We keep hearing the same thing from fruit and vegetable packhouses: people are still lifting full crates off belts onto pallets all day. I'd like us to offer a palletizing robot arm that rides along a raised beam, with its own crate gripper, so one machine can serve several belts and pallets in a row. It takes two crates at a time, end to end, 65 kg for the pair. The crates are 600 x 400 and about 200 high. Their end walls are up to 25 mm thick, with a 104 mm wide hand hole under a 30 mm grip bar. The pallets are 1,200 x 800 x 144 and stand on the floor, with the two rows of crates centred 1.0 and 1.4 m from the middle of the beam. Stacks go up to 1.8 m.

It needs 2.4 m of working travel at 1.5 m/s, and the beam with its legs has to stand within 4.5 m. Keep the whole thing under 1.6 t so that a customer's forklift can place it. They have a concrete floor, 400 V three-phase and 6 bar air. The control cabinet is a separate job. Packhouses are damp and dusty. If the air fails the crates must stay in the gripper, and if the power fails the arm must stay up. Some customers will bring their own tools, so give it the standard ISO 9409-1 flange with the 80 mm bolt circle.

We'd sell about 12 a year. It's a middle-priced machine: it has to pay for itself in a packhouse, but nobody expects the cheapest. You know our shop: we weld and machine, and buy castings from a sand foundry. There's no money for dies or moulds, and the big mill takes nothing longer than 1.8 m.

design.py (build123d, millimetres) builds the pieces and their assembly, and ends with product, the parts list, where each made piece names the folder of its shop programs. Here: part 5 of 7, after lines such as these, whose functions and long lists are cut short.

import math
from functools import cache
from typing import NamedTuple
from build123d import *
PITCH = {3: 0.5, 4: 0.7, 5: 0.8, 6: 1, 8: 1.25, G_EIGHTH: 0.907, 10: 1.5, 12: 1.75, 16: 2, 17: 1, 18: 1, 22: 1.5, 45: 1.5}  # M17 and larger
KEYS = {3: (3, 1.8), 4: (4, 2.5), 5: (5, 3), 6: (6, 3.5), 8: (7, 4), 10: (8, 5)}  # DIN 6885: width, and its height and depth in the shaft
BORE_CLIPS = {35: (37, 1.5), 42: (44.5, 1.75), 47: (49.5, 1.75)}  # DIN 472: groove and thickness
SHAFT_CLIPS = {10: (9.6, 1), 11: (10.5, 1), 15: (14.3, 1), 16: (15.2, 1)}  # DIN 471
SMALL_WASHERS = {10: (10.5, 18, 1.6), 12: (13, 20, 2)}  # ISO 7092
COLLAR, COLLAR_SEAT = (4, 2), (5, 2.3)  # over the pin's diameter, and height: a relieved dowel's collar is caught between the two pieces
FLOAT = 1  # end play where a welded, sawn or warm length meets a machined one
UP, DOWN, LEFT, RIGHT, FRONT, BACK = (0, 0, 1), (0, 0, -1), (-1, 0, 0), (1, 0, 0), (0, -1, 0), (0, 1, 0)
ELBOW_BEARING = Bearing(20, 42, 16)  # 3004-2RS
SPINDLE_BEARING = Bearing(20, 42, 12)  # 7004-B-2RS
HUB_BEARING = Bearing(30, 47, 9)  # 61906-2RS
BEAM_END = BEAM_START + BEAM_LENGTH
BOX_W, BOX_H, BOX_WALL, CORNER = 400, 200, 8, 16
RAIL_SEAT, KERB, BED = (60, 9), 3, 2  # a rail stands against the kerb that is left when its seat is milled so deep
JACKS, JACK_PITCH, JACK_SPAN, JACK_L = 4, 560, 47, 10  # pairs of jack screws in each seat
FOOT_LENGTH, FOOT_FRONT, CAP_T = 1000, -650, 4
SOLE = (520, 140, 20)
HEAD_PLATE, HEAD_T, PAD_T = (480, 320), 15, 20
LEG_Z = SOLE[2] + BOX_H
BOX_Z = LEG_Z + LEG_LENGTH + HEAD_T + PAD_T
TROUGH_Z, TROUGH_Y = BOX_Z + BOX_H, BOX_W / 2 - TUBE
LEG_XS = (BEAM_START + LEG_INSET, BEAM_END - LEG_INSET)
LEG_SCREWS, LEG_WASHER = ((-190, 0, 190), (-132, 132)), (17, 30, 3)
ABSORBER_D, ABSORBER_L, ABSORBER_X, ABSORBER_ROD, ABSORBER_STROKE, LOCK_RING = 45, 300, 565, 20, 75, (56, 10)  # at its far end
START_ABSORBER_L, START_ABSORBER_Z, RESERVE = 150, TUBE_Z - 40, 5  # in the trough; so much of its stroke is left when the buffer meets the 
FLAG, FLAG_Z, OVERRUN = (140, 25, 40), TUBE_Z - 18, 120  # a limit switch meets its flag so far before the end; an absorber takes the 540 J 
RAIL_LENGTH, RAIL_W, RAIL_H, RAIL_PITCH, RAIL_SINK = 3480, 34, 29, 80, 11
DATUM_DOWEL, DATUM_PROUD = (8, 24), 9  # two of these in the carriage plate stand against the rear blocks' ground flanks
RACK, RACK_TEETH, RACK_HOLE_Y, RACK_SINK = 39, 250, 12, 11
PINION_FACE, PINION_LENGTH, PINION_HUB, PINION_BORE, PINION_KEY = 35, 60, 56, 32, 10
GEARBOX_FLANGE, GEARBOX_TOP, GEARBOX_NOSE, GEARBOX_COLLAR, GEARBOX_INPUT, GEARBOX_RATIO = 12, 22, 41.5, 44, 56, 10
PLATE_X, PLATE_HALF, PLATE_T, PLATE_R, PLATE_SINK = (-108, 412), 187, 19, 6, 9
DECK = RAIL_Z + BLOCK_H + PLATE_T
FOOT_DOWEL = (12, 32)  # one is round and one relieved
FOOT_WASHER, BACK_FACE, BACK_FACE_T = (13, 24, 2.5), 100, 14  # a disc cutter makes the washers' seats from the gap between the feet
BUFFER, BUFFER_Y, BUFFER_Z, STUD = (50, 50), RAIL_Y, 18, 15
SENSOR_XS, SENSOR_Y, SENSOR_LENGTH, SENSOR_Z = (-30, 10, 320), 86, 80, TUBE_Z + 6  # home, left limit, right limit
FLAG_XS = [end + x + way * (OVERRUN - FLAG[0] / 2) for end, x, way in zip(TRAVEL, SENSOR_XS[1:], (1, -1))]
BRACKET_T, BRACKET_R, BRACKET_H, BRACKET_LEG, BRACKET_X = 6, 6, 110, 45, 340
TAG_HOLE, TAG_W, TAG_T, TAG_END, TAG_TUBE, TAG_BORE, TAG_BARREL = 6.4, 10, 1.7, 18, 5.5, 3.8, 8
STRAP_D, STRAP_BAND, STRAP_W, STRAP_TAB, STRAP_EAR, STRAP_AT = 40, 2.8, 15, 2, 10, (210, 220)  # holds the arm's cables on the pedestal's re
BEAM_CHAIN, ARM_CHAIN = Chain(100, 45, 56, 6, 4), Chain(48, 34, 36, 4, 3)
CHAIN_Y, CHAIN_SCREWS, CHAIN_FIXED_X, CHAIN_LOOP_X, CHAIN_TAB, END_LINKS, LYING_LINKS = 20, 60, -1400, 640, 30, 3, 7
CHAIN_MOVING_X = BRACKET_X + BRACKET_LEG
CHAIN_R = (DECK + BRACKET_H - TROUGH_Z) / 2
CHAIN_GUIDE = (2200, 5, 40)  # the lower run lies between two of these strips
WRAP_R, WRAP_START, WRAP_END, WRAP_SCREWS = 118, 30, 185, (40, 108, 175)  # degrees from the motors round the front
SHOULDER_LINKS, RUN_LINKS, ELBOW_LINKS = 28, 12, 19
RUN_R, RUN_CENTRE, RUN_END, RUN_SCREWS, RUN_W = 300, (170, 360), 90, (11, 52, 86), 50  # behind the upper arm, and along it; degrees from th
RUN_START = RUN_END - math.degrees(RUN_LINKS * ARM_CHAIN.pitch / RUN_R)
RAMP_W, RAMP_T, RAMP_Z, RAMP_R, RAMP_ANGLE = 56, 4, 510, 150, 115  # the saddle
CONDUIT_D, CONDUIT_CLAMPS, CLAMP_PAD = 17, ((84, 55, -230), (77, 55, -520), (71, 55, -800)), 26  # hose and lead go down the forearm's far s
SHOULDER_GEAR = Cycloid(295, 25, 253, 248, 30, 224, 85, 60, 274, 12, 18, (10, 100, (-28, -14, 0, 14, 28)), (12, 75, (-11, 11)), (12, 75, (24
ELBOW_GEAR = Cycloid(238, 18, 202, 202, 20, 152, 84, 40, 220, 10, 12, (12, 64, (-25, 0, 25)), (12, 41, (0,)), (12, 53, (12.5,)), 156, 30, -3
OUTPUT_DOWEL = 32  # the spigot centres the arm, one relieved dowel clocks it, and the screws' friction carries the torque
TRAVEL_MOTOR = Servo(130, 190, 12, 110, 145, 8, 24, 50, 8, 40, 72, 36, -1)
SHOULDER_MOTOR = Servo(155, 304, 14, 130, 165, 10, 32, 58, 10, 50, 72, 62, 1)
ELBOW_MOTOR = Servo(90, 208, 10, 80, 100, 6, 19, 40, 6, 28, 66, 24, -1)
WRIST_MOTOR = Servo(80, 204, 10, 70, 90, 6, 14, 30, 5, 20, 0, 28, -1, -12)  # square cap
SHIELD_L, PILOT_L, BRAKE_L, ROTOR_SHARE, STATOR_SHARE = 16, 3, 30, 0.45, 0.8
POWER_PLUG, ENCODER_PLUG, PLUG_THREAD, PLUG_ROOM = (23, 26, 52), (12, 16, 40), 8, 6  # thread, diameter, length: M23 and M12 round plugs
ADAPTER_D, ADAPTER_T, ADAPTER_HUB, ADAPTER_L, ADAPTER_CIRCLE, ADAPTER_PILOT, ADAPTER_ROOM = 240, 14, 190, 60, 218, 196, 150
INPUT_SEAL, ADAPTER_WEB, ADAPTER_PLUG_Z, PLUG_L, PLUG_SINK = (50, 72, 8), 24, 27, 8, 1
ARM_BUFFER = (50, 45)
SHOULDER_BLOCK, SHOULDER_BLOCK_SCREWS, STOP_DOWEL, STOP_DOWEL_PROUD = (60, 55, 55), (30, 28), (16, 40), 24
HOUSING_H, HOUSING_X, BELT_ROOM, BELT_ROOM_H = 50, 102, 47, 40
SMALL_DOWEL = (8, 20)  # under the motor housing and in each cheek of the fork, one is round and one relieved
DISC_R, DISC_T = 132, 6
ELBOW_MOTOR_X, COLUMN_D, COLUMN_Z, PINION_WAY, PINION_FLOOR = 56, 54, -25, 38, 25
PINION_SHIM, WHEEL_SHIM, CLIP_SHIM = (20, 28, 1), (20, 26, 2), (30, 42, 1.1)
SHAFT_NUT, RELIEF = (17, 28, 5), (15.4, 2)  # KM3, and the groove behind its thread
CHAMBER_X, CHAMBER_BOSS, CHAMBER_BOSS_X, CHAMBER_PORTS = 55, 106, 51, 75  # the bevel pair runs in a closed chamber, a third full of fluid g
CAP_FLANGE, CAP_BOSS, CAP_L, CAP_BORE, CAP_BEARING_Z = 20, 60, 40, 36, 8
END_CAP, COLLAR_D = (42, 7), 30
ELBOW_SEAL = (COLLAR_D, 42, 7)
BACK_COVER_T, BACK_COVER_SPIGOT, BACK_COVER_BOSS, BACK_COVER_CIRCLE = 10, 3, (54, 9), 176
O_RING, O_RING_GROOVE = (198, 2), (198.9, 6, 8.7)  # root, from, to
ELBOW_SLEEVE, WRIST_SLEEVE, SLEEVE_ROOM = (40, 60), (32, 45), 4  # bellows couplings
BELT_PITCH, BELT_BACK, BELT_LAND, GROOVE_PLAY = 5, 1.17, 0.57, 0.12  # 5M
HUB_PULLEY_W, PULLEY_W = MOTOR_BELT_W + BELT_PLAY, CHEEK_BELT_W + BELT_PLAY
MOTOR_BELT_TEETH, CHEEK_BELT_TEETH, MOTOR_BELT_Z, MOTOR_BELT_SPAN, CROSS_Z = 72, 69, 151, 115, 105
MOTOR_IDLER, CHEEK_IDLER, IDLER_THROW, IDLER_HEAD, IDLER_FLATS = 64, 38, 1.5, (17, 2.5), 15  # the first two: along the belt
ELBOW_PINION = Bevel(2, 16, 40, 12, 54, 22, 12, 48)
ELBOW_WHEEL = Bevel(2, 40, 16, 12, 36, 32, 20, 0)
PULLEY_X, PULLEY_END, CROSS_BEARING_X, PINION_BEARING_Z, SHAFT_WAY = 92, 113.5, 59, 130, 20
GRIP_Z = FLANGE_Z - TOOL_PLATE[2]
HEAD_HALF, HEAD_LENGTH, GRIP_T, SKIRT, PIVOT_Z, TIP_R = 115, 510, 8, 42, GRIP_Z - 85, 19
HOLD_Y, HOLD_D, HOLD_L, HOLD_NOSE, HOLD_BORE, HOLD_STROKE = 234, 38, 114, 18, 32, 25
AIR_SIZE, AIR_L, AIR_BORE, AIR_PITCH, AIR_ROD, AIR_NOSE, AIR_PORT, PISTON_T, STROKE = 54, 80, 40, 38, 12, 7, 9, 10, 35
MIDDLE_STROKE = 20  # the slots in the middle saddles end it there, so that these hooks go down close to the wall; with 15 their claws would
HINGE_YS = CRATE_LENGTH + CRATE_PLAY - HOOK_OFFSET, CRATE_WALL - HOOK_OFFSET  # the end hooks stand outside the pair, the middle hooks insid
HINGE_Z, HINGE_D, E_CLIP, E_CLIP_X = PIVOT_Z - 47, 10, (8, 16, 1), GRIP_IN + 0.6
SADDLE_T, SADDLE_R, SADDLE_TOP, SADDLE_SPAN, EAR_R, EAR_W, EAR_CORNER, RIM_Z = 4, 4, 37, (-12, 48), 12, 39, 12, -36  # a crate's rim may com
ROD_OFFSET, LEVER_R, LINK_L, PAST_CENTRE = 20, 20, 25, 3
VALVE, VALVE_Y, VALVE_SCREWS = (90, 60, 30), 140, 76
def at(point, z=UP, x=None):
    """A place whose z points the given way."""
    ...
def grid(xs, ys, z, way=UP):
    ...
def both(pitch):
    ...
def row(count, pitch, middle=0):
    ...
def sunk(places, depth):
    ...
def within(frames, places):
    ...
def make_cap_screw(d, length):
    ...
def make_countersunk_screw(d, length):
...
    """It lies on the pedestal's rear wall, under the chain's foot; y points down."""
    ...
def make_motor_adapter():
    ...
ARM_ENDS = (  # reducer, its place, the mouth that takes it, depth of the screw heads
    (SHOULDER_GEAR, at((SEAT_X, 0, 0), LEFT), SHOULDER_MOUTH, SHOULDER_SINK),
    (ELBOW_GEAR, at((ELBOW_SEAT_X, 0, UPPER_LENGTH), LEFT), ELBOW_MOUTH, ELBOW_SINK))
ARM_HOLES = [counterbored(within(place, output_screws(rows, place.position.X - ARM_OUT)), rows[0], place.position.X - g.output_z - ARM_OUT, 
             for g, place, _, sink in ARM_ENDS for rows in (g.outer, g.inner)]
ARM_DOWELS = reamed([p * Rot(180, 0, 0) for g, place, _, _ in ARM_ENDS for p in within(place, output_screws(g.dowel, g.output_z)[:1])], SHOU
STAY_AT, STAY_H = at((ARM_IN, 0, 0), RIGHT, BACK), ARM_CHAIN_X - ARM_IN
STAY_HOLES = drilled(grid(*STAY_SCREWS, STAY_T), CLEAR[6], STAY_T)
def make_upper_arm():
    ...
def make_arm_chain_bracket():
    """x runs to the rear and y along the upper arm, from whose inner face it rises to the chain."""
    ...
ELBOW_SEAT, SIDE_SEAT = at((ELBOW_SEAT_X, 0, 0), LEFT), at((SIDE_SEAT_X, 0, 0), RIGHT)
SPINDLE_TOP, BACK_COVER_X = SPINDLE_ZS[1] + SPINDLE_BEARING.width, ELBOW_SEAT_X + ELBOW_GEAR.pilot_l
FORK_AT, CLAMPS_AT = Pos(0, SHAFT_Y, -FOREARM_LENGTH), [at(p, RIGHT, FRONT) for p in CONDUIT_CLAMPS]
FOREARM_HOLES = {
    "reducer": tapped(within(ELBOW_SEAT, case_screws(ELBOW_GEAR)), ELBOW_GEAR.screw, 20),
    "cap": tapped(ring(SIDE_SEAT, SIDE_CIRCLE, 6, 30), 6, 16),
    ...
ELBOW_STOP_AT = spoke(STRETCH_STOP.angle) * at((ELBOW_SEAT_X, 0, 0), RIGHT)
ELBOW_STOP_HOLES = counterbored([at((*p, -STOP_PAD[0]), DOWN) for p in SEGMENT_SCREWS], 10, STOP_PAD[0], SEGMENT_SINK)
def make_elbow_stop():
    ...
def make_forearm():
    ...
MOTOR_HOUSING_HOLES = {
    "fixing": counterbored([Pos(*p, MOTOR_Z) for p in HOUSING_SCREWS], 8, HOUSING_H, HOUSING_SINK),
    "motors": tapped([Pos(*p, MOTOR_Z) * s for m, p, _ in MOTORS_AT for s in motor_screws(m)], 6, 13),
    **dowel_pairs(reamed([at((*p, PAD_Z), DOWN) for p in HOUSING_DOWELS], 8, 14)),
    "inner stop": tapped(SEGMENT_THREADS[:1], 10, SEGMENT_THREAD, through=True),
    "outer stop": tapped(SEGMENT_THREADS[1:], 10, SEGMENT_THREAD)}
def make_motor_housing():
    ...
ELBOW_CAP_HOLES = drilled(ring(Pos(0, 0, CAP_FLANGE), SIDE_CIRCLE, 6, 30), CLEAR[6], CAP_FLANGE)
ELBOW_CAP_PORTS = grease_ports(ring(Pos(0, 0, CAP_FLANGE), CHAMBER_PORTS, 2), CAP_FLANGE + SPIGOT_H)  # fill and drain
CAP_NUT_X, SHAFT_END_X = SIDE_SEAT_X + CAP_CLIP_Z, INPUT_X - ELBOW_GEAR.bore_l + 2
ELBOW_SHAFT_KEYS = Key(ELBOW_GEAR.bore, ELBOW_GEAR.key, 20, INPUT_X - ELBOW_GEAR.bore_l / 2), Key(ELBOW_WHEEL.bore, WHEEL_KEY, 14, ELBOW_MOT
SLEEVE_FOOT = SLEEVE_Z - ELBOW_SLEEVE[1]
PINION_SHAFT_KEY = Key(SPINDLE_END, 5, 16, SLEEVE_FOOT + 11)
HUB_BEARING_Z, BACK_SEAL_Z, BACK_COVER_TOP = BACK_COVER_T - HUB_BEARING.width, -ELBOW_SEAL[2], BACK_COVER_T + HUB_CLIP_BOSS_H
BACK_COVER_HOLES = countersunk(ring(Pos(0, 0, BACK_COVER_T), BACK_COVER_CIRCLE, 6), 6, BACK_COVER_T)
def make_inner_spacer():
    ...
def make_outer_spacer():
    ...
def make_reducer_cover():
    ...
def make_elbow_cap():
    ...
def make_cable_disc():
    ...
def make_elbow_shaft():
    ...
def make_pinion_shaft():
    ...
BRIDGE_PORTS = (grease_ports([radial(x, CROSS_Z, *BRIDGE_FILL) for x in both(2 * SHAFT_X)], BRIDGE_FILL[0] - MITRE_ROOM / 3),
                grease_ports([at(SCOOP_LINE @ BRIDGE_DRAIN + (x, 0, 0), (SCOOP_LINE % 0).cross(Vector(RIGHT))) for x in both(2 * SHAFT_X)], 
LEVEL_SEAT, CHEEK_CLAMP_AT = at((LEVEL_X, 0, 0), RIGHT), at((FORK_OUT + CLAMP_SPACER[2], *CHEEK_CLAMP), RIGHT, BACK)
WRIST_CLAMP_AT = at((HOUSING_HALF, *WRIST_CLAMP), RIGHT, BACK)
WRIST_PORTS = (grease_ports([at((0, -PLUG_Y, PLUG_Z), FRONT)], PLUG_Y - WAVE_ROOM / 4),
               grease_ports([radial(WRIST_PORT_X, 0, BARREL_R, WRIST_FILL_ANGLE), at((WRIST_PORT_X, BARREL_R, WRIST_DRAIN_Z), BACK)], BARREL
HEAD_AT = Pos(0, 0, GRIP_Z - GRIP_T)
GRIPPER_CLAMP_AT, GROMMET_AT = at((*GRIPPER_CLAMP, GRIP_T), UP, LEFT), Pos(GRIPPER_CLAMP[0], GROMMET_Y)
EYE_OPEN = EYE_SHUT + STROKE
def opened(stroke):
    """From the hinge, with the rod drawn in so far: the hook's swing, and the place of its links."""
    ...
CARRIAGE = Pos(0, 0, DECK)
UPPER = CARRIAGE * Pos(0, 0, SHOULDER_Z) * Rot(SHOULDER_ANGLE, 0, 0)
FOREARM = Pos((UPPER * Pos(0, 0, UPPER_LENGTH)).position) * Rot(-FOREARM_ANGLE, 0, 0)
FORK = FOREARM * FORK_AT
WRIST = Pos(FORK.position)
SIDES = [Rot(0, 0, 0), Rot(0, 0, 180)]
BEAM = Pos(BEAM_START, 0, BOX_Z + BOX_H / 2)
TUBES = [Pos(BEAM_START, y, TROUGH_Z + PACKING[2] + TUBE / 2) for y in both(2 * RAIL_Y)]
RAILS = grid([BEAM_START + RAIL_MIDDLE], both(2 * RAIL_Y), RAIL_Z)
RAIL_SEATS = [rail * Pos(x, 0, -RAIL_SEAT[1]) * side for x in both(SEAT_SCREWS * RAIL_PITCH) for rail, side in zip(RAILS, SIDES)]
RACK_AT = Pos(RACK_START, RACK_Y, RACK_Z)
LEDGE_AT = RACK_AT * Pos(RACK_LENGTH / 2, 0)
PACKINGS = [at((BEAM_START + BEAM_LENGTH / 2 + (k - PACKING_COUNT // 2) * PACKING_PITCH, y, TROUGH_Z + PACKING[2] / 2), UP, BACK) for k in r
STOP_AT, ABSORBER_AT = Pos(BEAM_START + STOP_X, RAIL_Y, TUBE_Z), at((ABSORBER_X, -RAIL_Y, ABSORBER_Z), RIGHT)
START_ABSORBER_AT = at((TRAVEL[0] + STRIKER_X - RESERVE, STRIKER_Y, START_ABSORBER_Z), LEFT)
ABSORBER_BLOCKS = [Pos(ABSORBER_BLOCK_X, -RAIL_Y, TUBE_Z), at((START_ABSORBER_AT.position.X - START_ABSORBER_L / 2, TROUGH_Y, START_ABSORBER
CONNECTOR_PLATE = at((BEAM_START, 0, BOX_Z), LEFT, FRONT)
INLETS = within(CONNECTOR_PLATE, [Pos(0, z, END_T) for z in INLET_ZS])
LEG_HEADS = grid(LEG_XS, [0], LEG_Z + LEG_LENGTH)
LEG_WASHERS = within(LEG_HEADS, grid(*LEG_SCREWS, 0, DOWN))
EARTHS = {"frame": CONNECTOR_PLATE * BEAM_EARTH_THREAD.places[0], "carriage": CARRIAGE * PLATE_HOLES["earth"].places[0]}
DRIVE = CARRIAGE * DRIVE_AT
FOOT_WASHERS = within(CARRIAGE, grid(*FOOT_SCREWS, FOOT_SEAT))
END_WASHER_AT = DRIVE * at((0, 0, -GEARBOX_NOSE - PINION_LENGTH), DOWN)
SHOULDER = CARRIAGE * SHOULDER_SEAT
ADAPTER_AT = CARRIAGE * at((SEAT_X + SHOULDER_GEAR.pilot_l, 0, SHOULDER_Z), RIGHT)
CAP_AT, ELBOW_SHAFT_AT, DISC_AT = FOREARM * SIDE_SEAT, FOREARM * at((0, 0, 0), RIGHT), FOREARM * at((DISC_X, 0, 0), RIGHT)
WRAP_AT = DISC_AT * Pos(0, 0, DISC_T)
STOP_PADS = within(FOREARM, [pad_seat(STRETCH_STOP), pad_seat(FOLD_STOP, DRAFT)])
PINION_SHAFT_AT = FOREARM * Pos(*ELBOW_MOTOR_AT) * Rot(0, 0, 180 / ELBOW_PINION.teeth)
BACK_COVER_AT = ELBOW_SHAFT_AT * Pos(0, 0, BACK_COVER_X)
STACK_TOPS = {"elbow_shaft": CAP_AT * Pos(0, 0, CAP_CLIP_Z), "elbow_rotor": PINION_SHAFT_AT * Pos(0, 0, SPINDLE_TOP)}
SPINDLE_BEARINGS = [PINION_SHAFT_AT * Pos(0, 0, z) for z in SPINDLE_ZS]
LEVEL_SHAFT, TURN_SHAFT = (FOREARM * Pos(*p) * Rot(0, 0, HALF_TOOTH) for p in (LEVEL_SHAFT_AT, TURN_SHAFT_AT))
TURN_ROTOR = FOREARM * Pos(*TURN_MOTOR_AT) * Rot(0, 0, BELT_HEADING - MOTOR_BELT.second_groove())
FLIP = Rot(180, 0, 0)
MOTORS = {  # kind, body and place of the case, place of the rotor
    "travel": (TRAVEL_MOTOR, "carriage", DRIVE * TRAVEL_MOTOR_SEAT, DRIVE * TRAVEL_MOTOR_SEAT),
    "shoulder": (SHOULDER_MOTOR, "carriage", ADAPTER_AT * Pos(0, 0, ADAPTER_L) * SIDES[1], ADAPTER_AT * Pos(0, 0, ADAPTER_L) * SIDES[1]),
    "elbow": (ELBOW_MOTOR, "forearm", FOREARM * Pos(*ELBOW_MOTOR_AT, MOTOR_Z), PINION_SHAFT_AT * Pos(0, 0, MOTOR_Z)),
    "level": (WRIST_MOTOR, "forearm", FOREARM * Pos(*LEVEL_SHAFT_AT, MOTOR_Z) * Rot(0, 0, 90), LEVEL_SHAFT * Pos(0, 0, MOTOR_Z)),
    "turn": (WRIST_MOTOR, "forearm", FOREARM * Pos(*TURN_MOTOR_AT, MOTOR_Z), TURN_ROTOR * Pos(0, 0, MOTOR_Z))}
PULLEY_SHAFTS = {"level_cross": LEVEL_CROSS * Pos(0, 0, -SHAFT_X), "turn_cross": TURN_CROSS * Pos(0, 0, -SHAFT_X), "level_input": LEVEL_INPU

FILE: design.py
CHEEK_PULLEYS = {body: p * (Pos(0, 0, PULLEY_CLIP_X - PULLEY_W / 2) if "cross" in body else Pos(0, 0, PULLEY_X + PULLEY_W / 2) * FLIP) for body, p in PULLEY_SHAFTS.items()}  # one flange on each side of a belt
HUB_PULLEYS = {"turn_shaft": TURN_SHAFT * Pos(0, 0, MOTOR_BELT_Z), "turn_rotor": TURN_ROTOR * Pos(0, 0, MOTOR_BELT_Z) * FLIP}
IDLERS = {"level_idler": FORK * CHEEK_IDLERS_AT[-1], "turn_idler": FORK * CHEEK_IDLERS_AT[1], "motor_idler": FOREARM * MOTOR_IDLER_AT}
SLOT_WASHER_AT = IDLERS["motor_idler"] * Pos(-IDLER_THROW, 0, BELT_ROOM_H - HOUSING_H) * FLIP

HINGES = [WRIST * side * Pos(0, y, HINGE_Z) for side in SIDES for y in HINGE_YS]
STROKES = (STROKE, MIDDLE_STROKE) * len(SIDES)
HOOKS = {f"hook_{k}": hinge * opened(stroke)[0] for k, (hinge, stroke) in enumerate(zip(HINGES, STROKES), 1)}
RODS = {f"hook_rod_{k}": hinge * Pos(0, ROD_OFFSET, stroke - STROKE) for k, (hinge, stroke) in enumerate(zip(HINGES, STROKES), 1)}
LINKS = {f"hook_link_{k}": hinge * opened(stroke)[1] for k, (hinge, stroke) in enumerate(zip(HINGES, STROKES), 1)}
EYES = {body: rod * at((0, 0, EYE_OPEN), RIGHT) for body, rod in RODS.items()}
HINGE_PINS = {"rocker": within(HINGES, [at((0, 0, 0), RIGHT)]), **{body: [eye] for body, eye in EYES.items()}}
AIR_CYLINDERS = [hinge * Pos(0, ROD_OFFSET, SADDLE_TOP) * SIDES[k % 2] for k, hinge in enumerate(HINGES)]
HOLDS = {f"hold_rod_{k}": WRIST * side * Pos(0, HOLD_Y, GRIP_Z) for k, side in enumerate(SIDES, 1)}
PIVOTS = [WRIST * side * at((0, 0, PIVOT_Z), RIGHT, BACK) for side in SIDES]
TOOL_PLATE_AT, VALVE_AT = WRIST * Pos(0, 0, GRIP_Z), WRIST * Pos(0, VALVE_Y, GRIP_Z - GRIP_T)

BEAM_CHAIN_ENDS = {body: at((x, CHAIN_Y + BEAM_CHAIN.width / 2, z), FRONT) for body, x, z in (("frame", CHAIN_FIXED_X, TROUGH_Z), ("carriage", CHAIN_MOVING_X, DECK + BRACKET_H))}
CHAIN_BEND_AT = at((CHAIN_LOOP_X, CHAIN_Y + BEAM_CHAIN.width / 2, TROUGH_Z + BEAM_CHAIN.height / 2 + CHAIN_R), FRONT)
ARM_CHAIN_END = CARRIAGE * CHAIN_WALL * at((ARM_CHAIN.width / 2, -CHAIN_TAB / 2, RAMP_T), LEFT, FRONT)
RUN_AT = UPPER * STAY_AT * Pos(*RUN_CENTRE, STAY_H)
HOSE_CLAMPS = {"wrist": WRIST * WRIST_CLAMP_AT, "gripper": WRIST * HEAD_AT * GRIPPER_CLAMP_AT}


# ================================================================ the list of pieces, which the assembly fills
S235, S355, C45, CASE_STEEL = "mild steel S235", "structural steel S355", "steel C45", "case-hardening steel 16MnCr5"
ALU, ALU_SHEET, CAST_ALU, BRONZE, RUBBER, URETHANE = "aluminium 6061-T6", "aluminium 5052-H32", "aluminium A356", "phosphor bronze", "rubber NBR", "TPU"
BLUE, WHITE, DARK, BROWN, BLACK, GREEN = "#1583d6 paint", "#ecebe2 paint", "#3b3733 paint", "#6b5238 paint", "black paint", "#1e8a4c paint"
BRIGHT, BLACKENED, ZINC = "bright steel", "blackened steel", "zinc steel"
PIECES, COPIES = {}, []


def placed(name, shape, entry, bodies):
    """Enters a piece, and gives its copies; bodies has one place or a list of places for each body."""
    PIECES[name] = entry
    spots = [(body, p) for body, places in bodies.items() for p in (places if isinstance(places, list) else [places])]
    COPIES.extend((f"{name}-{k}", body, p) for k, (body, p) in enumerate(spots, 1))
    return [shape.moved(p) for _, p in spots]


def made(name, shape, material, finish, threads=(), **bodies):
    return placed(name, shape, {"folder": name.lower().replace(" ", "_"), "material": material, "finish": finish} | ({"threads": threads} if threads else {}), bodies)


def bought(name, shape, sold_as, material, finish, grams=None, threads=(), flexible=False, **bodies):
    entry = {"bought": sold_as, "material": material, "finish": finish, "grams": grams, "threads": threads, "flexible": flexible}
    return placed(name, shape, {word: value for word, value in entry.items() if value}, bodies)


def screws(name, d, length, finish=BLACKENED, **bodies):
    """Class 12.9 in the drives and joints, 8.8 elsewhere; all go in with thread locker."""
    return placed(name, make_cap_screw(d, length), {"bought": f"ISO4762 M{d}x{length}", "finish": finish}, bodies)


def flush_screws(name, d, length, finish=BLACKENED, **bodies):
    return placed(name, make_countersunk_screw(d, length), {"bought": f"ISO10642 M{d}x{length}", "finish": finish}, bodies)


def dowels(name, d, length, **bodies):
    return placed(name, make_dowel(d, length), {"bought": f"ISO2338 {d}x{length}"}, bodies)


def diamond_pins(name, d, length, collar=True, **bodies):
    sold_as = f"relieved (diamond) locating pin {d} x {length}{' with collar' * collar}, hardened, shank m6"
    return bought(name, make_diamond_pin(d, length, collar), sold_as, "hardened steel", BRIGHT, **bodies)


def clocking(rounds, seats, length):
    """Where relieved pins stand: their collars on these seats, their lands square to the line from the round dowel"""
    return [Plane(b.position, b.position - a.position, Plane(b).z_dir).location * Pos(0, 0, length / 2 + COLLAR[1]) * FLIP for a, b in zip(rounds, seats)]


def small_washers(name, d, **bodies):
    return bought(name, make_ring(*SMALL_WASHERS[d]), "hardened small washer ISO 7092, 300 HV, {} x {} x {}".format(*SMALL_WASHERS[d]), "hardened steel", BLACKENED, **bodies)


def spring_pins(name, **bodies):
    return bought(name, make_spring_pin(), "slotted spring pin ISO 8752 4 x 20, heavy duty, 11.24 kN", "spring steel", BLACKENED, 1.172, **bodies)


def keys(name, key, **bodies):
    return bought(name, make_key(key.width, key.length), f"parallel key DIN6885 A {key.width} x {KEYS[key.width][0]} x {key.length}, steel C45", "steel", BRIGHT, **{b: p * key.place for b, p in bodies.items()})


def clips(name, d, in_bore=False, **bodies):
    sold_as = f"bore circlip DIN 472 {d} x {BORE_CLIPS[d][1]}" if in_bore else f"shaft circlip DIN 471 {d} x {SHAFT_CLIPS[d][1]}"
    return bought(name, make_circlip(d, in_bore), sold_as, "spring steel", BLACKENED, flexible=True, **bodies)


def inner_rings(name, b, sold_as, **bodies):
    return bought(name, make_inner_ring(b), sold_as, "bearing steel", BRIGHT, **bodies)


def outer_rings(name, b, sold_as, **bodies):
    return bought(name, make_outer_ring(b), sold_as, "bearing steel", BRIGHT, **bodies)


def female(*groups):
    return [{"male": False, "d": g.thread, "pitch": PITCH[g.thread], "from": p.position, "to": (p * Pos(0, 0, -g.thread_depth)).position} for g in groups for p in g.places]


def male(d, length, place=Pos(), pitch=None):
    return [{"male": True, "d": d, "pitch": pitch or PITCH[d], "from": place.position, "to": (place * Pos(0, 0, length)).position}]


def nut_thread(d, length, pitch=None):
    return [male(d, length, pitch=pitch)[0] | {"male": False}]


def heads(frames, *groups):
    """Where the screws of these holes bear."""
    return within(frames, [p for g in groups for p in sunk(g.places, g.sink)])


def each(bodies, place):
    return {body: p * place for body, p in bodies.items()}

def paired(bodies, inner, thick):
    """Like plates on both sides of each place, whose z runs across the gripper."""
    return {body: [p * Pos(0, 0, z) for z in (inner, -inner - thick)] for body, p in bodies.items()}


def gathered(pairs):
    bodies = {}
    for body, place in pairs:
        bodies.setdefault(body, []).append(place)
    return bodies


SERVOS = {  # name as sold, and grams
    TRAVEL_MOTOR: ("servo motor 400 V 3 kW 9.5 N m, 130 flange, with 24 V brake, multi-turn encoder and thermal protector", 13000),
    SHOULDER_MOTOR: ("servo motor 400 V 5.5 kW 28 N m, 155 flange, with 24 V brake, multi-turn encoder and thermal protector", 26000),
    ELBOW_MOTOR: ("servo motor 400 V 2.5 kW 5.7 N m, 6000 rpm, 90 flange, with 24 V brake, multi-turn encoder and thermal protector", 7000),
    WRIST_MOTOR: ("servo motor 400 V 1 kW 3.2 N m, 5000 rpm, 80 flange, with 24 V brake, multi-turn encoder and thermal protector", 4600)}
MOTOR_PARTS = {  # function, material, share of the mass
    "case": (make_motor_case, "aluminium", 0.24), "stator": (make_motor_stator, "copper", 0.34), "rotor": (make_motor_rotor, "steel", 0.2),
    "brake": (make_motor_brake, "steel", 0.12), "shield": (make_motor_shield, "aluminium", 0.05), "encoder": (make_motor_encoder, "aluminium", 0.05)}


def motor(name, m):
    """One part of the motors of a kind."""
    part = name.split()[-1]
    (sold_as, grams), (make, material, share) = SERVOS[m], MOTOR_PARTS[part]
    finish = {"stator": "copper", "rotor": BRIGHT, "brake": BLACKENED, "shield": GREEN if m in (ELBOW_MOTOR, WRIST_MOTOR) else BLACK}.get(part, BLACK)
    threads = {"case": male(POWER_PLUG[0], PLUG_THREAD, sockets(m)[0], 1), "encoder": male(ENCODER_PLUG[0], PLUG_THREAD, sockets(m)[1], 1)}.get(part, ())
    spots = [(f"{axis}_rotor", rotor) if part == "rotor" else (body, case) for axis, (kind, body, case, rotor) in MOTORS.items() if kind is m]
    return bought(name, make(m), sold_as, material, finish, round(share * grams), threads, **gathered(spots))


def motor_fixings(*kinds):
    return gathered((body, case * p) for m, body, case, _ in MOTORS.values() if m in kinds for p in motor_screws(m, m.flange_t))


def plugs(name, plug, k, sold_as, grams):
    thread = nut_thread(plug[0], PLUG_THREAD + 1, 1)
    return bought(name, make_plug(*plug), sold_as, "zinc", "nickel", grams, thread, **gathered((body, case * sockets(m)[k]) for m, body, case, _ in MOTORS.values()))


BEDDING = "steel-filled epoxy resin for bedding guideways, 160 MPa, free of shrinkage"
GREASE_PORTS = {  # each piece that has plugs: its body, and their places
    "housing": ("wrist", heads(WRIST, *WRIST_PORTS)), "adapter": ("carriage", heads(ADAPTER_AT, ADAPTER_PORTS)), "cap": ("forearm", heads(CAP_AT, ELBOW_CAP_PORTS)),
    "forearm": ("forearm", heads(FOREARM, FOREARM_HOLES["grease"])), "bridge": ("forearm", heads(FORK, *BRIDGE_PORTS))}
GEARBOX_NAME = "planetary gearbox 130, 10 to 1, low backlash, 310 N m"
SHOULDER_NAME = "cycloidal reducer with main bearings, 185 to 1, 3700 N m at 15 rpm"
ELBOW_NAME = "cycloidal reducer with main bearings, 156 to 1, 1570 N m at 15 rpm"
LEVEL_NAME = "strain wave reducer, flat unit 40 with input shaft and crossed roller bearing, 160 to 1, 316 N m mean, 453 peak"
CUP_NAME = "strain wave reducer in three parts, 85 across, keyed bore 11, 100 to 1, 108 N m mean, 157 peak"
BEVEL_BEARING_NAME, ELBOW_BEARING_NAME = "double-row angular contact bearing 3202-2RS, 15 x 35 x 15.9", "double-row angular contact bearing 3004-2RS, 20 x 42 x 16"
PIVOT_BEARING_NAME, TOOL_BEARING_NAME = "thin-section ball bearing 61910-2RS, 50 x 72 x 12", "crossed roller bearing 60 x 90 x 13"
SPINDLE_BEARING_NAME, HUB_BEARING_NAME = "angular contact bearing 7004-B-2RS, 20 x 42 x 12, for pairing, 14.7 kN", "thin-section ball bearing 61906-2RS, 30 x 47 x 9"
ARM_CHAIN_NAME = f"energy chain 26 x 40, with reverse bend radius 63, {(END_LINKS + SHOULDER_LINKS + RUN_LINKS + ELBOW_LINKS) * ARM_CHAIN.pitch} long"
MOTOR_BELT_NAME, CHEEK_BELT_NAME = (f"timing belt round-tooth 5 mm, {b.width} wide, endless, {b.teeth * BELT_PITCH} long, {b.teeth} teeth" for b in (MOTOR_BELT, CHEEK_BELT))
ABSORBER_NAME, START_ABSORBER_NAME = (f"hydraulic shock absorber M45 x 1.5, {length} long, 75 stroke, 1100 J, with return spring" for length in (ABSORBER_L, START_ABSORBER_L))
HOOK_AIR_NAME, HOLD_AIR_NAME = "compact air cylinder 40 x 35, inside thread M8, with teachable magnetic position sensor in its groove, repeating within 0.1 mm", "round air cylinder 32 x 25, nose M22 x 1.5"

if __name__ == "__main__":
    assembly = Compound(children=[
        *made("Sole", make_sole(), S355, BLUE, frame=grid(LEG_XS, (FOOT_FRONT + SOLE[1] / 2, FOOT_FRONT + FOOT_LENGTH - SOLE[1] / 2), 0)),  # Sole
        *made("Foot", make_foot(), S355, BLUE, frame=[at((x, FOOT_FRONT, LEG_Z - BOX_H / 2), UP, BACK) for x in LEG_XS]),  # Foot
        *made("Foot cap", make_foot_cap(), S355, BLUE, frame=[Pos(x, FOOT_FRONT + FOOT_LENGTH / 2, LEG_Z - BOX_H / 2) * side * at((0, -FOOT_LENGTH / 2, 0), FRONT) for x in LEG_XS for side in SIDES]),  # Foot cap
        *made("Leg", make_leg(), S355, BLUE, frame=[at((x, 0, LEG_Z), BACK, UP) for x in LEG_XS]),  # Leg
        *made("Leg head", make_leg_head(), S355, BLUE, frame=LEG_HEADS),  # Leg head
        *made("Beam pad", make_beam_pad(), S355, BLUE, frame=sunk(LEG_HEADS, -HEAD_T)),  # Beam pad
        *placed("Leg washer", make_ring(*LEG_WASHER), {"bought": "ISO7089 M16", "finish": ZINC}, {"frame": LEG_WASHERS}),  # Leg washer
        *screws("Leg screw", 16, 35, ZINC, frame=sunk(LEG_WASHERS, -LEG_WASHER[2])),  # Leg screw
        *made("Beam box", make_beam_box(), S355, BLUE, frame=BEAM),  # Beam box
        *made("Front rail tube", make_front_rail_tube(), S355, BLUE, frame=TUBES[0]),  # Front rail tube
        *made("Rear rail tube", make_rear_rail_tube(), S355, BLUE, frame=TUBES[1]),  # Rear rail tube
        *made("Packing", make_packing(), S355, BLUE, frame=PACKINGS),  # Packing
        *bought("Seat bed", make_seat_bed(), BEDDING, "resin", "dark grey plastic", 520, frame=RAIL_SEATS),  # Seat bed
        *made("Rail seat", make_rail_seat(), S355, BLUE, frame=RAIL_SEATS),  # Rail seat
        *placed("Jack screw", make_set_screw(6, JACK_L), {"bought": f"ISO4026 M6x{JACK_L}"}, {"frame": within(RAIL_SEATS, grid(row(JACKS, JACK_PITCH), both(JACK_SPAN), JACK_L - BED))}),  # Jack screw
        *made("Rack ledge", make_rack_ledge(), S355, BLUE, frame=LEDGE_AT),  # Rack ledge
        *bought("Rack bed", make_rack_bed(), BEDDING, "resin", "dark grey plastic", 1050, frame=LEDGE_AT),  # Rack bed
        *made("Switch flag", make_switch_flag(), S355, BLUE, frame=grid(FLAG_XS, [TROUGH_Y - FLAG[1] / 2], FLAG_Z)),  # Switch flag
        *made("Chain guide", make_chain_guide(), S355, BLUE, frame=grid([CHAIN_FIXED_X + CHAIN_GUIDE[0] / 2], [CHAIN_Y + y for y in both(BEAM_CHAIN.width + CHAIN_GUIDE[1] + 2 * FLOAT)], TROUGH_Z + CHAIN_GUIDE[2] / 2)),  # Chain guide
        *made("End plate", make_end_plate(), S355, BLUE, frame=at((BEAM_END, 0, BOX_Z), RIGHT, BACK)),  # End plate
        *made("Connector plate", make_connector_plate(), S355, BLUE, frame=CONNECTOR_PLATE),  # Connector plate
        *bought("Base connector", make_inlet(), "heavy-duty connector 24 B, bulkhead housing with two locking levers and modular insert for power, signals and air, 500 V 35 A", "aluminium", "grey paint", 320, frame=INLETS),  # Base connector
        *screws("Connector screw", 4, 12, ZINC, frame=heads(INLETS, INLET_HOLES)),  # Connector screw
        *bought("Earth tag", make_earth_tag(), "tubular earth lug for 6 mm2 wire and an M6 screw", "copper", "tin", 2.1, **EARTHS),  # Earth tag
        *screws("Earth screw", 6, 8, ZINC, **each(EARTHS, Pos(0, 0, TAG_T))),  # Earth screw
        *bought("Rail", make_rail(), f"profile rail 35, {RAIL_LENGTH} long", "hardened steel", "#4a4a4c steel", 22250, frame=RAILS),  # Rail
        *screws("Rail screw", 8, 40, frame=heads(RAILS, RAIL_HOLES)),  # Rail screw
        *bought("Rack", make_rack(), f"rack module 4, 39 x 39, {RACK_TEETH} teeth in three matched lengths, hardened", "hardened steel", BLACKENED, 32200, frame=RACK_AT),  # Rack
        *screws("Rack screw", 10, 45, frame=heads(RACK_AT, RACK_HOLES)),  # Rack screw
        *made("Stop block", make_stop_block(), S355, BLUE, frame=STOP_AT),  # Stop block
        *screws("Stop screw", 8, 50, frame=heads(STOP_AT, STOP_HOLES)),  # Stop screw
        *made("Absorber block", make_absorber_block(), S355, BLUE, frame=ABSORBER_BLOCKS),  # Absorber block
        *bought("Shock absorber", make_absorber(ABSORBER_L), ABSORBER_NAME, "steel", BRIGHT, 2200, male(ABSORBER_D, ABSORBER_L), frame=ABSORBER_AT),  # Shock absorber
        *bought("Shock absorber rod", make_absorber_rod(), ABSORBER_NAME, "hardened steel", "chrome", 280, absorber_rod=ABSORBER_AT),  # Shock absorber rod
        *bought("Start absorber", make_absorber(START_ABSORBER_L), START_ABSORBER_NAME, "steel", BRIGHT, 1250, male(ABSORBER_D, START_ABSORBER_L), frame=START_ABSORBER_AT),  # Start absorber
        *bought("Start absorber rod", make_absorber_rod(), START_ABSORBER_NAME, "hardened steel", "chrome", 280, start_rod=START_ABSORBER_AT),  # Start absorber rod
        *bought("Lock ring", make_lock_ring(ABSORBER_D, *LOCK_RING), "slotted lock ring M45 x 1.5", "steel", BRIGHT, threads=nut_thread(ABSORBER_D, LOCK_RING[1]), frame=within(ABSORBER_BLOCKS, [side * ABSORBER_BORE.place for side in SIDES])),  # Lock ring
        *bought("Beam chain end", make_chain_end(BEAM_CHAIN), "energy chain 37 x 88, radius 147, 2750 long: end bracket with strain relief, and first links", "PA6", "black plastic", 190, **BEAM_CHAIN_ENDS),  # Beam chain end
        *bought("Beam chain bend", make_chain_bend(), "energy chain 37 x 88, radius 147, 2750 long: the links in and before the bend", "PA6", "black plastic", 880, chain_bend=CHAIN_BEND_AT),  # Beam chain bend
        *screws("Beam chain screw", 6, 10, **{body: heads(end, tab_holes(BEAM_CHAIN)) for body, end in BEAM_CHAIN_ENDS.items()}),  # Beam chain screw

        *bought("Runner block", make_runner_block(), "runner block 35, slim, 49.5 kN", "hardened steel", "#38383a steel", 1400, female(BLOCK_HOLES), carriage=within(CARRIAGE, BLOCK_PLACES)),  # Runner block
        *made("Carriage plate", make_carriage_plate(), S355, BLUE, carriage=CARRIAGE),  # Carriage plate
        *screws("Block screw", 8, 20, carriage=heads(CARRIAGE, PLATE_HOLES["runner blocks"])),  # Block screw
        *dowels("Datum dowel", *DATUM_DOWEL, carriage=sunk(heads(CARRIAGE, PLATE_HOLES["datum"]), PLATE_T + DATUM_PROUD)),  # Datum dowel
        *made("Mesh cam", make_mesh_cam(), C45, BLACKENED, carriage=CARRIAGE * MESH_CAM_AT),  # Mesh cam
        *screws("Mesh cam screw", 8, 35, carriage=heads(CARRIAGE * MESH_CAM_AT, MESH_CAM_HOLE)),  # Mesh cam screw
        *made("Striker", make_striker(), S355, BLUE, carriage=CARRIAGE * STRIKER_AT),  # Striker
        *screws("Striker screw", 12, 40, carriage=heads(CARRIAGE, PLATE_HOLES["striker"])),  # Striker screw
        *made("Pedestal", make_pedestal(), CAST_ALU, WHITE, carriage=CARRIAGE),  # Pedestal
        *dowels("Pedestal dowel", *FOOT_DOWEL, carriage=sunk(heads(CARRIAGE, PLATE_HOLES["dowels"]), FOOT_DOWEL[1] / 2)),  # Pedestal dowel
        *diamond_pins("Pedestal diamond pin", *FOOT_DOWEL, carriage=clocking(heads(CARRIAGE, PLATE_HOLES["dowels"]), heads(CARRIAGE, PLATE_HOLES["diamond pins"]), FOOT_DOWEL[1])),  # Pedestal diamond pin
        *placed("Pedestal washer", make_ring(*FOOT_WASHER), {"bought": "ISO7089 M12", "finish": ZINC}, {"carriage": FOOT_WASHERS}),  # Pedestal washer
        *screws("Pedestal screw", 12, 60, carriage=sunk(FOOT_WASHERS, -FOOT_WASHER[2])),  # Pedestal screw
        *bought("Buffer", make_buffer(*BUFFER, 10), "rubber stop buffer 50 x 50, stud M10 x 15", "rubber", "black rubber", 150, male(10, -STUD), carriage=heads(CARRIAGE, PEDESTAL_HOLES["buffer"])),  # Buffer
        *made("Shoulder stop", make_shoulder_stop(), S355, BLACKENED, carriage=CARRIAGE * SHOULDER_STOP_AT),  # Shoulder stop
        *dowels("Stop dowel", *STOP_DOWEL, carriage=CARRIAGE * SHOULDER_STOP_AT * Pos(0, 0, -STOP_DOWEL_PROUD)),  # Stop dowel
        *screws("Shoulder stop screw", 12, 65, carriage=heads(CARRIAGE * SHOULDER_STOP_AT, SHOULDER_STOP_HOLES["screws"])),  # Shoulder stop screw
        *bought("Arm buffer", make_buffer(*ARM_BUFFER, 10), "stop buffer of solid polyurethane 95 Shore A, 50 x 45, stud M10 x 15", URETHANE, "black rubber", 150, male(10, -STUD), carriage=within(CARRIAGE, BUFFER_SEATS)),  # Arm buffer
        *bought("Proximity switch", make_proximity_switch(), "inductive proximity switch M18, 24 V, 8 mm, with lock nut", "brass", "nickel", 90, male(18, DECK - SENSOR_Z), carriage=grid(SENSOR_XS, [SENSOR_Y], SENSOR_Z)),  # Proximity switch
        *bought("Junction box", make_junction_box(), "junction box IP65 80 x 120 x 60, with 16 terminals, 5 glands M16 and 2 air bulkheads, 24 V 10 A", "PC", "grey plastic", 520, carriage=CARRIAGE * JUNCTION_PLACE),  # Junction box
        *made("Chain bracket", make_chain_bracket(), S235, BLACK, carriage=CARRIAGE * BRACKET_AT),  # Chain bracket
        *screws("Deck screw", 6, 16, carriage=heads(CARRIAGE * JUNCTION_PLACE, JUNCTION_HOLES) + within(CARRIAGE * BRACKET_AT, BRACKET_FOOT_SCREWS)),  # Deck screw
        *bought("Travel gearbox case", make_gearbox_case(), GEARBOX_NAME, "steel", BLACK, 8600, female(GEARBOX_THREADS), carriage=DRIVE),  # Travel gearbox case
        *bought("Travel gearbox output", make_gearbox_output(), GEARBOX_NAME, "steel", BRIGHT, 1900, female(GEARBOX_CENTRE), travel_pinion=DRIVE),  # Travel gearbox output
        *bought("Travel gearbox input", make_gearbox_input(), GEARBOX_NAME, "steel", BRIGHT, 900, travel_rotor=DRIVE * Rot(0, 0, 45)),  # Travel gearbox input
        *screws("Gearbox screw", 8, 25, carriage=heads(DRIVE, GEARBOX_HOLES)),  # Gearbox screw
        *keys("Pinion key", GEARBOX_KEY, travel_pinion=DRIVE),  # Pinion key
        *made("Pinion", make_pinion(), CASE_STEEL, BRIGHT, travel_pinion=DRIVE * Pos(0, 0, -GEARBOX_NOSE - PINION_LENGTH)),  # Pinion
        *made("End washer", make_end_washer(), C45, BLACKENED, travel_pinion=END_WASHER_AT),  # End washer
        *flush_screws("End screw", 12, 30, travel_pinion=heads(END_WASHER_AT, END_WASHER_HOLE)),  # End screw
        *motor("Travel motor case", TRAVEL_MOTOR),  # Travel motor case
        *motor("Travel motor stator", TRAVEL_MOTOR),  # Travel motor stator
        *motor("Travel motor rotor", TRAVEL_MOTOR),  # Travel motor rotor
        *motor("Travel motor brake", TRAVEL_MOTOR),  # Travel motor brake
        *motor("Travel motor shield", TRAVEL_MOTOR),  # Travel motor shield
        *motor("Travel motor encoder", TRAVEL_MOTOR),  # Travel motor encoder
        *keys("Travel motor key", motor_key(TRAVEL_MOTOR), travel_rotor=MOTORS["travel"][3]),  # Travel motor key
        *screws("Travel motor screw", 8, 25, **motor_fixings(TRAVEL_MOTOR)),  # Travel motor screw

        *bought("Shoulder reducer case", make_cycloid_case(SHOULDER_GEAR), SHOULDER_NAME, "steel", BLACKENED, 15000, female(BACK_THREADS[SHOULDER_GEAR]), carriage=SHOULDER),  # Shoulder reducer case
        *bought("Shoulder reducer carrier", make_cycloid_carrier(SHOULDER_GEAR), SHOULDER_NAME, "steel", BRIGHT, 27800, female(*output_threads(SHOULDER_GEAR)), upper_arm=UPPER * ARM_ENDS[0][1]),  # Shoulder reducer carrier
        *bought("Shoulder reducer input gear", make_input_gear(SHOULDER_GEAR), SHOULDER_NAME, "steel", BRIGHT, 1200, female(GEAR_THREAD), shoulder_rotor=SHOULDER * SIDES[1]),  # Shoulder reducer input gear
        *placed("Gear set screw", make_set_screw(6, 8), {"bought": "ISO4026 M6x8"}, {"shoulder_rotor": SHOULDER * SIDES[1] * GEAR_THREAD.places[0] * Pos(0, 0, 8 - (SHOULDER_GEAR.hub - SHOULDER_GEAR.bore) / 2)}),  # Gear set screw
        *screws("Shoulder case screw", 12, 50, carriage=within(SHOULDER, case_screws(SHOULDER_GEAR, SHOULDER_GEAR.flange_t))),  # Shoulder case screw
        *made("Motor adapter", make_motor_adapter(), ALU, "aluminium", carriage=ADAPTER_AT),  # Motor adapter
        *bought("Input seal", make_lip_seal(*INPUT_SEAL), "rotary shaft seal 50 x 72 x 8, type A, nbr", "rubber NBR", "black rubber", 25, carriage=ADAPTER_AT * Pos(0, 0, ADAPTER_L - PILOT_L - 1) * FLIP),  # Input seal
        *screws("Adapter screw", 8, 25, carriage=heads(ADAPTER_AT, ADAPTER_HOLES[0])),  # Adapter screw
        *motor("Shoulder motor case", SHOULDER_MOTOR),  # Shoulder motor case
        *motor("Shoulder motor stator", SHOULDER_MOTOR),  # Shoulder motor stator
        *motor("Shoulder motor rotor", SHOULDER_MOTOR),  # Shoulder motor rotor
        *motor("Shoulder motor brake", SHOULDER_MOTOR),  # Shoulder motor brake
        *motor("Shoulder motor shield", SHOULDER_MOTOR),  # Shoulder motor shield
        *motor("Shoulder motor encoder", SHOULDER_MOTOR),  # Shoulder motor encoder
        *keys("Shoulder motor key", motor_key(SHOULDER_MOTOR), shoulder_rotor=MOTORS["shoulder"][3]),  # Shoulder motor key
        *screws("Shoulder motor screw", 10, 30, **motor_fixings(SHOULDER_MOTOR)),  # Shoulder motor screw
        *made("Upper arm", make_upper_arm(), CAST_ALU, WHITE, upper_arm=UPPER),  # Upper arm
        *diamond_pins("Arm dowel", SHOULDER_GEAR.dowel[0], OUTPUT_DOWEL, collar=False, upper_arm=sunk(heads(UPPER, ARM_DOWELS), OUTPUT_DOWEL / 2)),  # Arm dowel
        *small_washers("Outer washer", 10, upper_arm=heads(UPPER, ARM_HOLES[0])),  # Outer washer
        *small_washers("Arm washer", 12, upper_arm=heads(UPPER, *ARM_HOLES[1:])),  # Arm washer
        *screws("Shoulder outer screw", 10, 50, upper_arm=sunk(heads(UPPER, ARM_HOLES[0]), -SMALL_WASHERS[10][2])),  # Shoulder outer screw
        *screws("Shoulder inner screw", 12, 50, upper_arm=sunk(heads(UPPER, ARM_HOLES[1]), -SMALL_WASHERS[12][2])),  # Shoulder inner screw
        *screws("Elbow output screw", 12, 70, upper_arm=sunk(heads(UPPER, *ARM_HOLES[2:]), -SMALL_WASHERS[12][2])),  # Elbow output screw

        *made("Forearm", make_forearm(), CAST_ALU, WHITE, forearm=FOREARM),  # Forearm
        *bought("Elbow reducer case", make_cycloid_case(ELBOW_GEAR), ELBOW_NAME, "steel", BLACKENED, 10000, female(BACK_THREADS[ELBOW_GEAR]), forearm=FOREARM * ELBOW_SEAT),  # Elbow reducer case
        *bought("Elbow reducer carrier", make_cycloid_carrier(ELBOW_GEAR), ELBOW_NAME, "steel", BRIGHT, 11700, female(*output_threads(ELBOW_GEAR)), upper_arm=UPPER * ARM_ENDS[1][1]),  # Elbow reducer carrier
        *bought("Elbow reducer input gear", make_input_gear(ELBOW_GEAR), ELBOW_NAME, "steel", BRIGHT, 300, elbow_shaft=FOREARM * ELBOW_SEAT),  # Elbow reducer input gear
        *screws("Elbow case screw", 10, 35, forearm=within(FOREARM * ELBOW_SEAT, case_screws(ELBOW_GEAR, ELBOW_GEAR.flange_t))),  # Elbow case screw
        *made("Reducer cover", make_reducer_cover(), ALU, "aluminium", forearm=BACK_COVER_AT),  # Reducer cover
        *placed("Cover O-ring", make_o_ring(*O_RING), {"bought": "ORING {}x{}".format(*O_RING), "material": RUBBER}, {"forearm": BACK_COVER_AT * Pos(0, 0, sum(O_RING_GROOVE[1:]) / 2)}),  # Cover O-ring
        *flush_screws("Reducer cover screw", 6, 20, forearm=heads(BACK_COVER_AT, BACK_COVER_HOLES)),  # Reducer cover screw

        *inner_rings("Hub bearing inner ring", HUB_BEARING, HUB_BEARING_NAME, elbow_shaft=BACK_COVER_AT * Pos(0, 0, HUB_BEARING_Z)),  # Hub bearing inner ring
        *outer_rings("Hub bearing outer ring", HUB_BEARING, HUB_BEARING_NAME, forearm=BACK_COVER_AT * Pos(0, 0, HUB_BEARING_Z)),  # Hub bearing outer ring
        *clips("Hub circlip", HUB_BEARING.outside, True, forearm=BACK_COVER_AT * Pos(0, 0, BACK_COVER_T)),  # Hub circlip
        *made("Elbow shaft", make_elbow_shaft(), C45, BRIGHT, male(SHAFT_NUT[0], SHAFT_NUT[2] + 2, Pos(0, 0, CAP_NUT_X)), elbow_shaft=ELBOW_SHAFT_AT),  # Elbow shaft
        *screws("Input gear screw", 6, 50, elbow_shaft=heads(FOREARM * ELBOW_SEAT, GEAR_HOLE)),  # Input gear screw
        *keys("Input gear key", ELBOW_SHAFT_KEYS[0], elbow_shaft=ELBOW_SHAFT_AT),  # Input gear key
        *keys("Bevel wheel key", ELBOW_SHAFT_KEYS[1], elbow_shaft=ELBOW_SHAFT_AT),  # Bevel wheel key
        *bought("Elbow bevel wheel", make_bevel(ELBOW_WHEEL), "spiral bevel gear module 2, 40 teeth, 2.5 to 1, hardened, bore 20 keyed", "hardened steel", BRIGHT, elbow_shaft=ELBOW_SHAFT_AT * Pos(0, 0, ELBOW_MOTOR_X)),  # Elbow bevel wheel
        *bought("Shim ring", make_ring(*WHEEL_SHIM), "shim ring DIN 988 20 x 26 x 2, picked for the tooth contact", "steel", BRIGHT, elbow_shaft=CAP_AT * Pos(0, 0, CAP_BEARING_Z - WHEEL_SHIM[2])),  # Shim ring
        *inner_rings("Elbow bearing inner ring", ELBOW_BEARING, ELBOW_BEARING_NAME, elbow_shaft=CAP_AT * Pos(0, 0, CAP_BEARING_Z)),  # Elbow bearing inner ring
        *outer_rings("Elbow bearing outer ring", ELBOW_BEARING, ELBOW_BEARING_NAME, forearm=CAP_AT * Pos(0, 0, CAP_BEARING_Z)),  # Elbow bearing outer ring
        *bought("Shaft nut", make_lock_ring(*SHAFT_NUT), "slotted lock nut KM3, M17 x 1, with thread locker", "steel", BRIGHT, threads=nut_thread(SHAFT_NUT[0], SHAFT_NUT[2]), **STACK_TOPS),  # Shaft nut
        *bought("Clip shim", make_ring(*CLIP_SHIM), "shim ring DIN 988 30 x 42 x 1.1, picked to leave no end play", "steel", BRIGHT, forearm=[*STACK_TOPS.values()]),  # Clip shim
        *clips("Elbow bore circlip", ELBOW_BEARING.outside, True, forearm=sunk(STACK_TOPS.values(), -CLIP_SHIM[2])),  # Elbow bore circlip
        *bought("Elbow seal", make_lip_seal(*ELBOW_SEAL), "rotary shaft seal 30 x 42 x 7, type A, nbr", "rubber NBR", "black rubber", 9, forearm=[ELBOW_SHAFT_AT * Pos(0, 0, CHAMBER_X - ELBOW_SEAL[2]), BACK_COVER_AT * FLIP]),  # Elbow seal
        *made("Elbow cap", make_elbow_cap(), ALU, "aluminium", forearm=CAP_AT),  # Elbow cap
        *bought("Sealing cap", make_ring(0, *END_CAP), "sealing end cap 42 x 7, nbr", "rubber NBR", "black rubber", 12, forearm=CAP_AT * Pos(0, 0, CAP_L - END_CAP[1])),  # Sealing cap
        *made("Cable disc", make_cable_disc(), ALU_SHEET, BLUE, forearm=DISC_AT),  # Cable disc
        *screws("Cap screw", 6, 40, forearm=sunk(heads(CAP_AT, ELBOW_CAP_HOLES), -DISC_T)),  # Cap screw
        *made("Pinion shaft", make_pinion_shaft(), C45, BRIGHT, male(SHAFT_NUT[0], SLEEVE_FOOT - SPINDLE_TOP, Pos(0, 0, SPINDLE_TOP)), elbow_rotor=PINION_SHAFT_AT),  # Pinion shaft
        *bought("Pinion shim", make_ring(*PINION_SHIM), "shim ring DIN 988 20 x 28 x 1, picked for the tooth contact", "steel", BRIGHT, elbow_rotor=SPINDLE_BEARINGS[0] * FLIP),  # Pinion shim
        *inner_rings("Spindle bearing inner ring", SPINDLE_BEARING, SPINDLE_BEARING_NAME, elbow_rotor=SPINDLE_BEARINGS),  # Spindle bearing inner ring
        *outer_rings("Spindle bearing outer ring", SPINDLE_BEARING, SPINDLE_BEARING_NAME, forearm=SPINDLE_BEARINGS),  # Spindle bearing outer ring
        *made("Inner spacer", make_inner_spacer(), C45, BRIGHT, elbow_rotor=SPINDLE_BEARINGS[0] * Pos(0, 0, SPINDLE_BEARING.width)),  # Inner spacer
        *made("Outer spacer", make_outer_spacer(), C45, BRIGHT, forearm=SPINDLE_BEARINGS[0] * Pos(0, 0, SPINDLE_BEARING.width)),  # Outer spacer
        *bought("Elbow bevel pinion", make_bevel(ELBOW_PINION), "spiral bevel gear module 2, 16 teeth, 2.5 to 1, hardened, bore 12", "hardened steel", BRIGHT, elbow_rotor=PINION_SHAFT_AT),  # Elbow bevel pinion
        *keys("Pinion shaft key", PINION_SHAFT_KEY, elbow_rotor=PINION_SHAFT_AT),  # Pinion shaft key
        *bought("Elbow coupling", make_coupling(*ELBOW_SLEEVE, ELBOW_MOTOR, PINION_SHAFT_KEY), "bellows coupling 18 N m, bores 19 and 14 keyed, 40 x 60", "aluminium", "aluminium", 140, elbow_rotor=PINION_SHAFT_AT * Pos(0, 0, SLEEVE_FOOT)),  # Elbow coupling
        *made("Motor housing", make_motor_housing(), ALU, WHITE, forearm=FOREARM),  # Motor housing
        *dowels("Housing dowel", *SMALL_DOWEL, forearm=sunk(heads(FOREARM, FOREARM_HOLES["dowels"])[::2], SMALL_DOWEL[1] / 2)),  # Housing dowel
        *diamond_pins("Housing diamond pin", *SMALL_DOWEL, forearm=clocking(*([mouth] for mouth in heads(FOREARM, FOREARM_HOLES["dowels"])), SMALL_DOWEL[1])),  # Housing diamond pin
        *screws("Housing screw", 8, 55, forearm=heads(FOREARM, MOTOR_HOUSING_HOLES["fixing"])),  # Housing screw
        *made("Elbow stop", make_elbow_stop(), S355, BLACKENED, forearm=FOREARM * ELBOW_STOP_AT),  # Elbow stop
        *screws("Elbow stop screw", 10, 45, forearm=heads(FOREARM * ELBOW_STOP_AT, ELBOW_STOP_HOLES)),  # Elbow stop screw
        *made("Stop pad", make_stop_pad(), URETHANE, "black rubber", forearm=STOP_PADS),  # Stop pad
        *motor("Elbow motor case", ELBOW_MOTOR),  # Elbow motor case
        *motor("Elbow motor stator", ELBOW_MOTOR),  # Elbow motor stator
        *motor("Elbow motor rotor", ELBOW_MOTOR),  # Elbow motor rotor
        *motor("Elbow motor brake", ELBOW_MOTOR),  # Elbow motor brake
        *motor("Elbow motor shield", ELBOW_MOTOR),  # Elbow motor shield
        *motor("Elbow motor encoder", ELBOW_MOTOR),  # Elbow motor encoder
        *keys("Elbow motor key", motor_key(ELBOW_MOTOR), elbow_rotor=MOTORS["elbow"][3]),  # Elbow motor key
        *motor("Wrist motor case", WRIST_MOTOR),  # Wrist motor case
        *motor("Wrist motor stator", WRIST_MOTOR),  # Wrist motor stator
        *motor("Wrist motor rotor", WRIST_MOTOR),  # Wrist motor rotor
        *motor("Wrist motor brake", WRIST_MOTOR),  # Wrist motor brake
        *motor("Wrist motor shield", WRIST_MOTOR),  # Wrist motor shield
        *motor("Wrist motor encoder", WRIST_MOTOR),  # Wrist motor encoder
        *keys("Wrist motor key", motor_key(WRIST_MOTOR), level_rotor=MOTORS["level"][3], turn_rotor=MOTORS["turn"][3]),  # Wrist motor key
        *screws("Arm motor screw", 6, 20, **motor_fixings(ELBOW_MOTOR, WRIST_MOTOR)),  # Arm motor screw
        *plugs("Power plug", POWER_PLUG, 0, "round power plug M23, 8 pins, keyed, 630 V 30 A", 110),  # Power plug
        *plugs("Encoder plug", ENCODER_PLUG, 1, "round signal plug M12, 8 pins, keyed, 30 V 2 A", 30),  # Encoder plug
        *bought("Elbow chain", make_fixed_links(WRAP_R, WRAP_START, WRAP_END, WRAP_PLACES), "energy chain 26 x 40, radius 118, 9 links", "PA6", "black plastic", 140, forearm=WRAP_AT),  # Elbow chain
        *made("Arm chain bracket", make_arm_chain_bracket(), ALU_SHEET, BLACK, upper_arm=UPPER * STAY_AT),  # Arm chain bracket
        *screws("Arm bracket screw", 6, 16, upper_arm=heads(UPPER * STAY_AT, STAY_HOLES)),  # Arm bracket screw
        *bought("Arm chain run", make_fixed_links(RUN_R, RUN_START, RUN_END, RUN_PLACES), f"{ARM_CHAIN_NAME}: the {RUN_LINKS} links between its two loops", "PA6", "black plastic", 190, upper_arm=RUN_AT),  # Arm chain run
        *screws("Arm chain screw", 5, 10, forearm=heads(WRAP_AT, chain_screws(WRAP_PLACES)[0]), upper_arm=heads(RUN_AT, chain_screws(RUN_PLACES)[0])),  # Arm chain screw
        *made("Chain saddle", make_chain_saddle(), S235, BLACK, carriage=CARRIAGE * CHAIN_WALL),  # Chain saddle
        *bought("Arm chain end", make_chain_end(ARM_CHAIN), f"{ARM_CHAIN_NAME}: end bracket with strain relief, and first links", "PA6", "black plastic", 60, carriage=ARM_CHAIN_END),  # Arm chain end
        *screws("Chain foot screw", 5, 16, carriage=heads(ARM_CHAIN_END, tab_holes(ARM_CHAIN))),  # Chain foot screw
        *bought("Cable clamp", make_cable_clamp(STRAP_D), "cable clamp 40, rubber-lined steel band 15 wide, M6", "steel", ZINC, 26, carriage=CARRIAGE * STRAP_WALL),  # Cable clamp
        *bought("Conduit clamp", make_cable_clamp(CONDUIT_D), "cable clamp 17, rubber-lined steel band 15 wide, M6", "steel", ZINC, 14, forearm=[*within(FOREARM, CLAMPS_AT), FORK * CHEEK_CLAMP_AT]),  # Conduit clamp
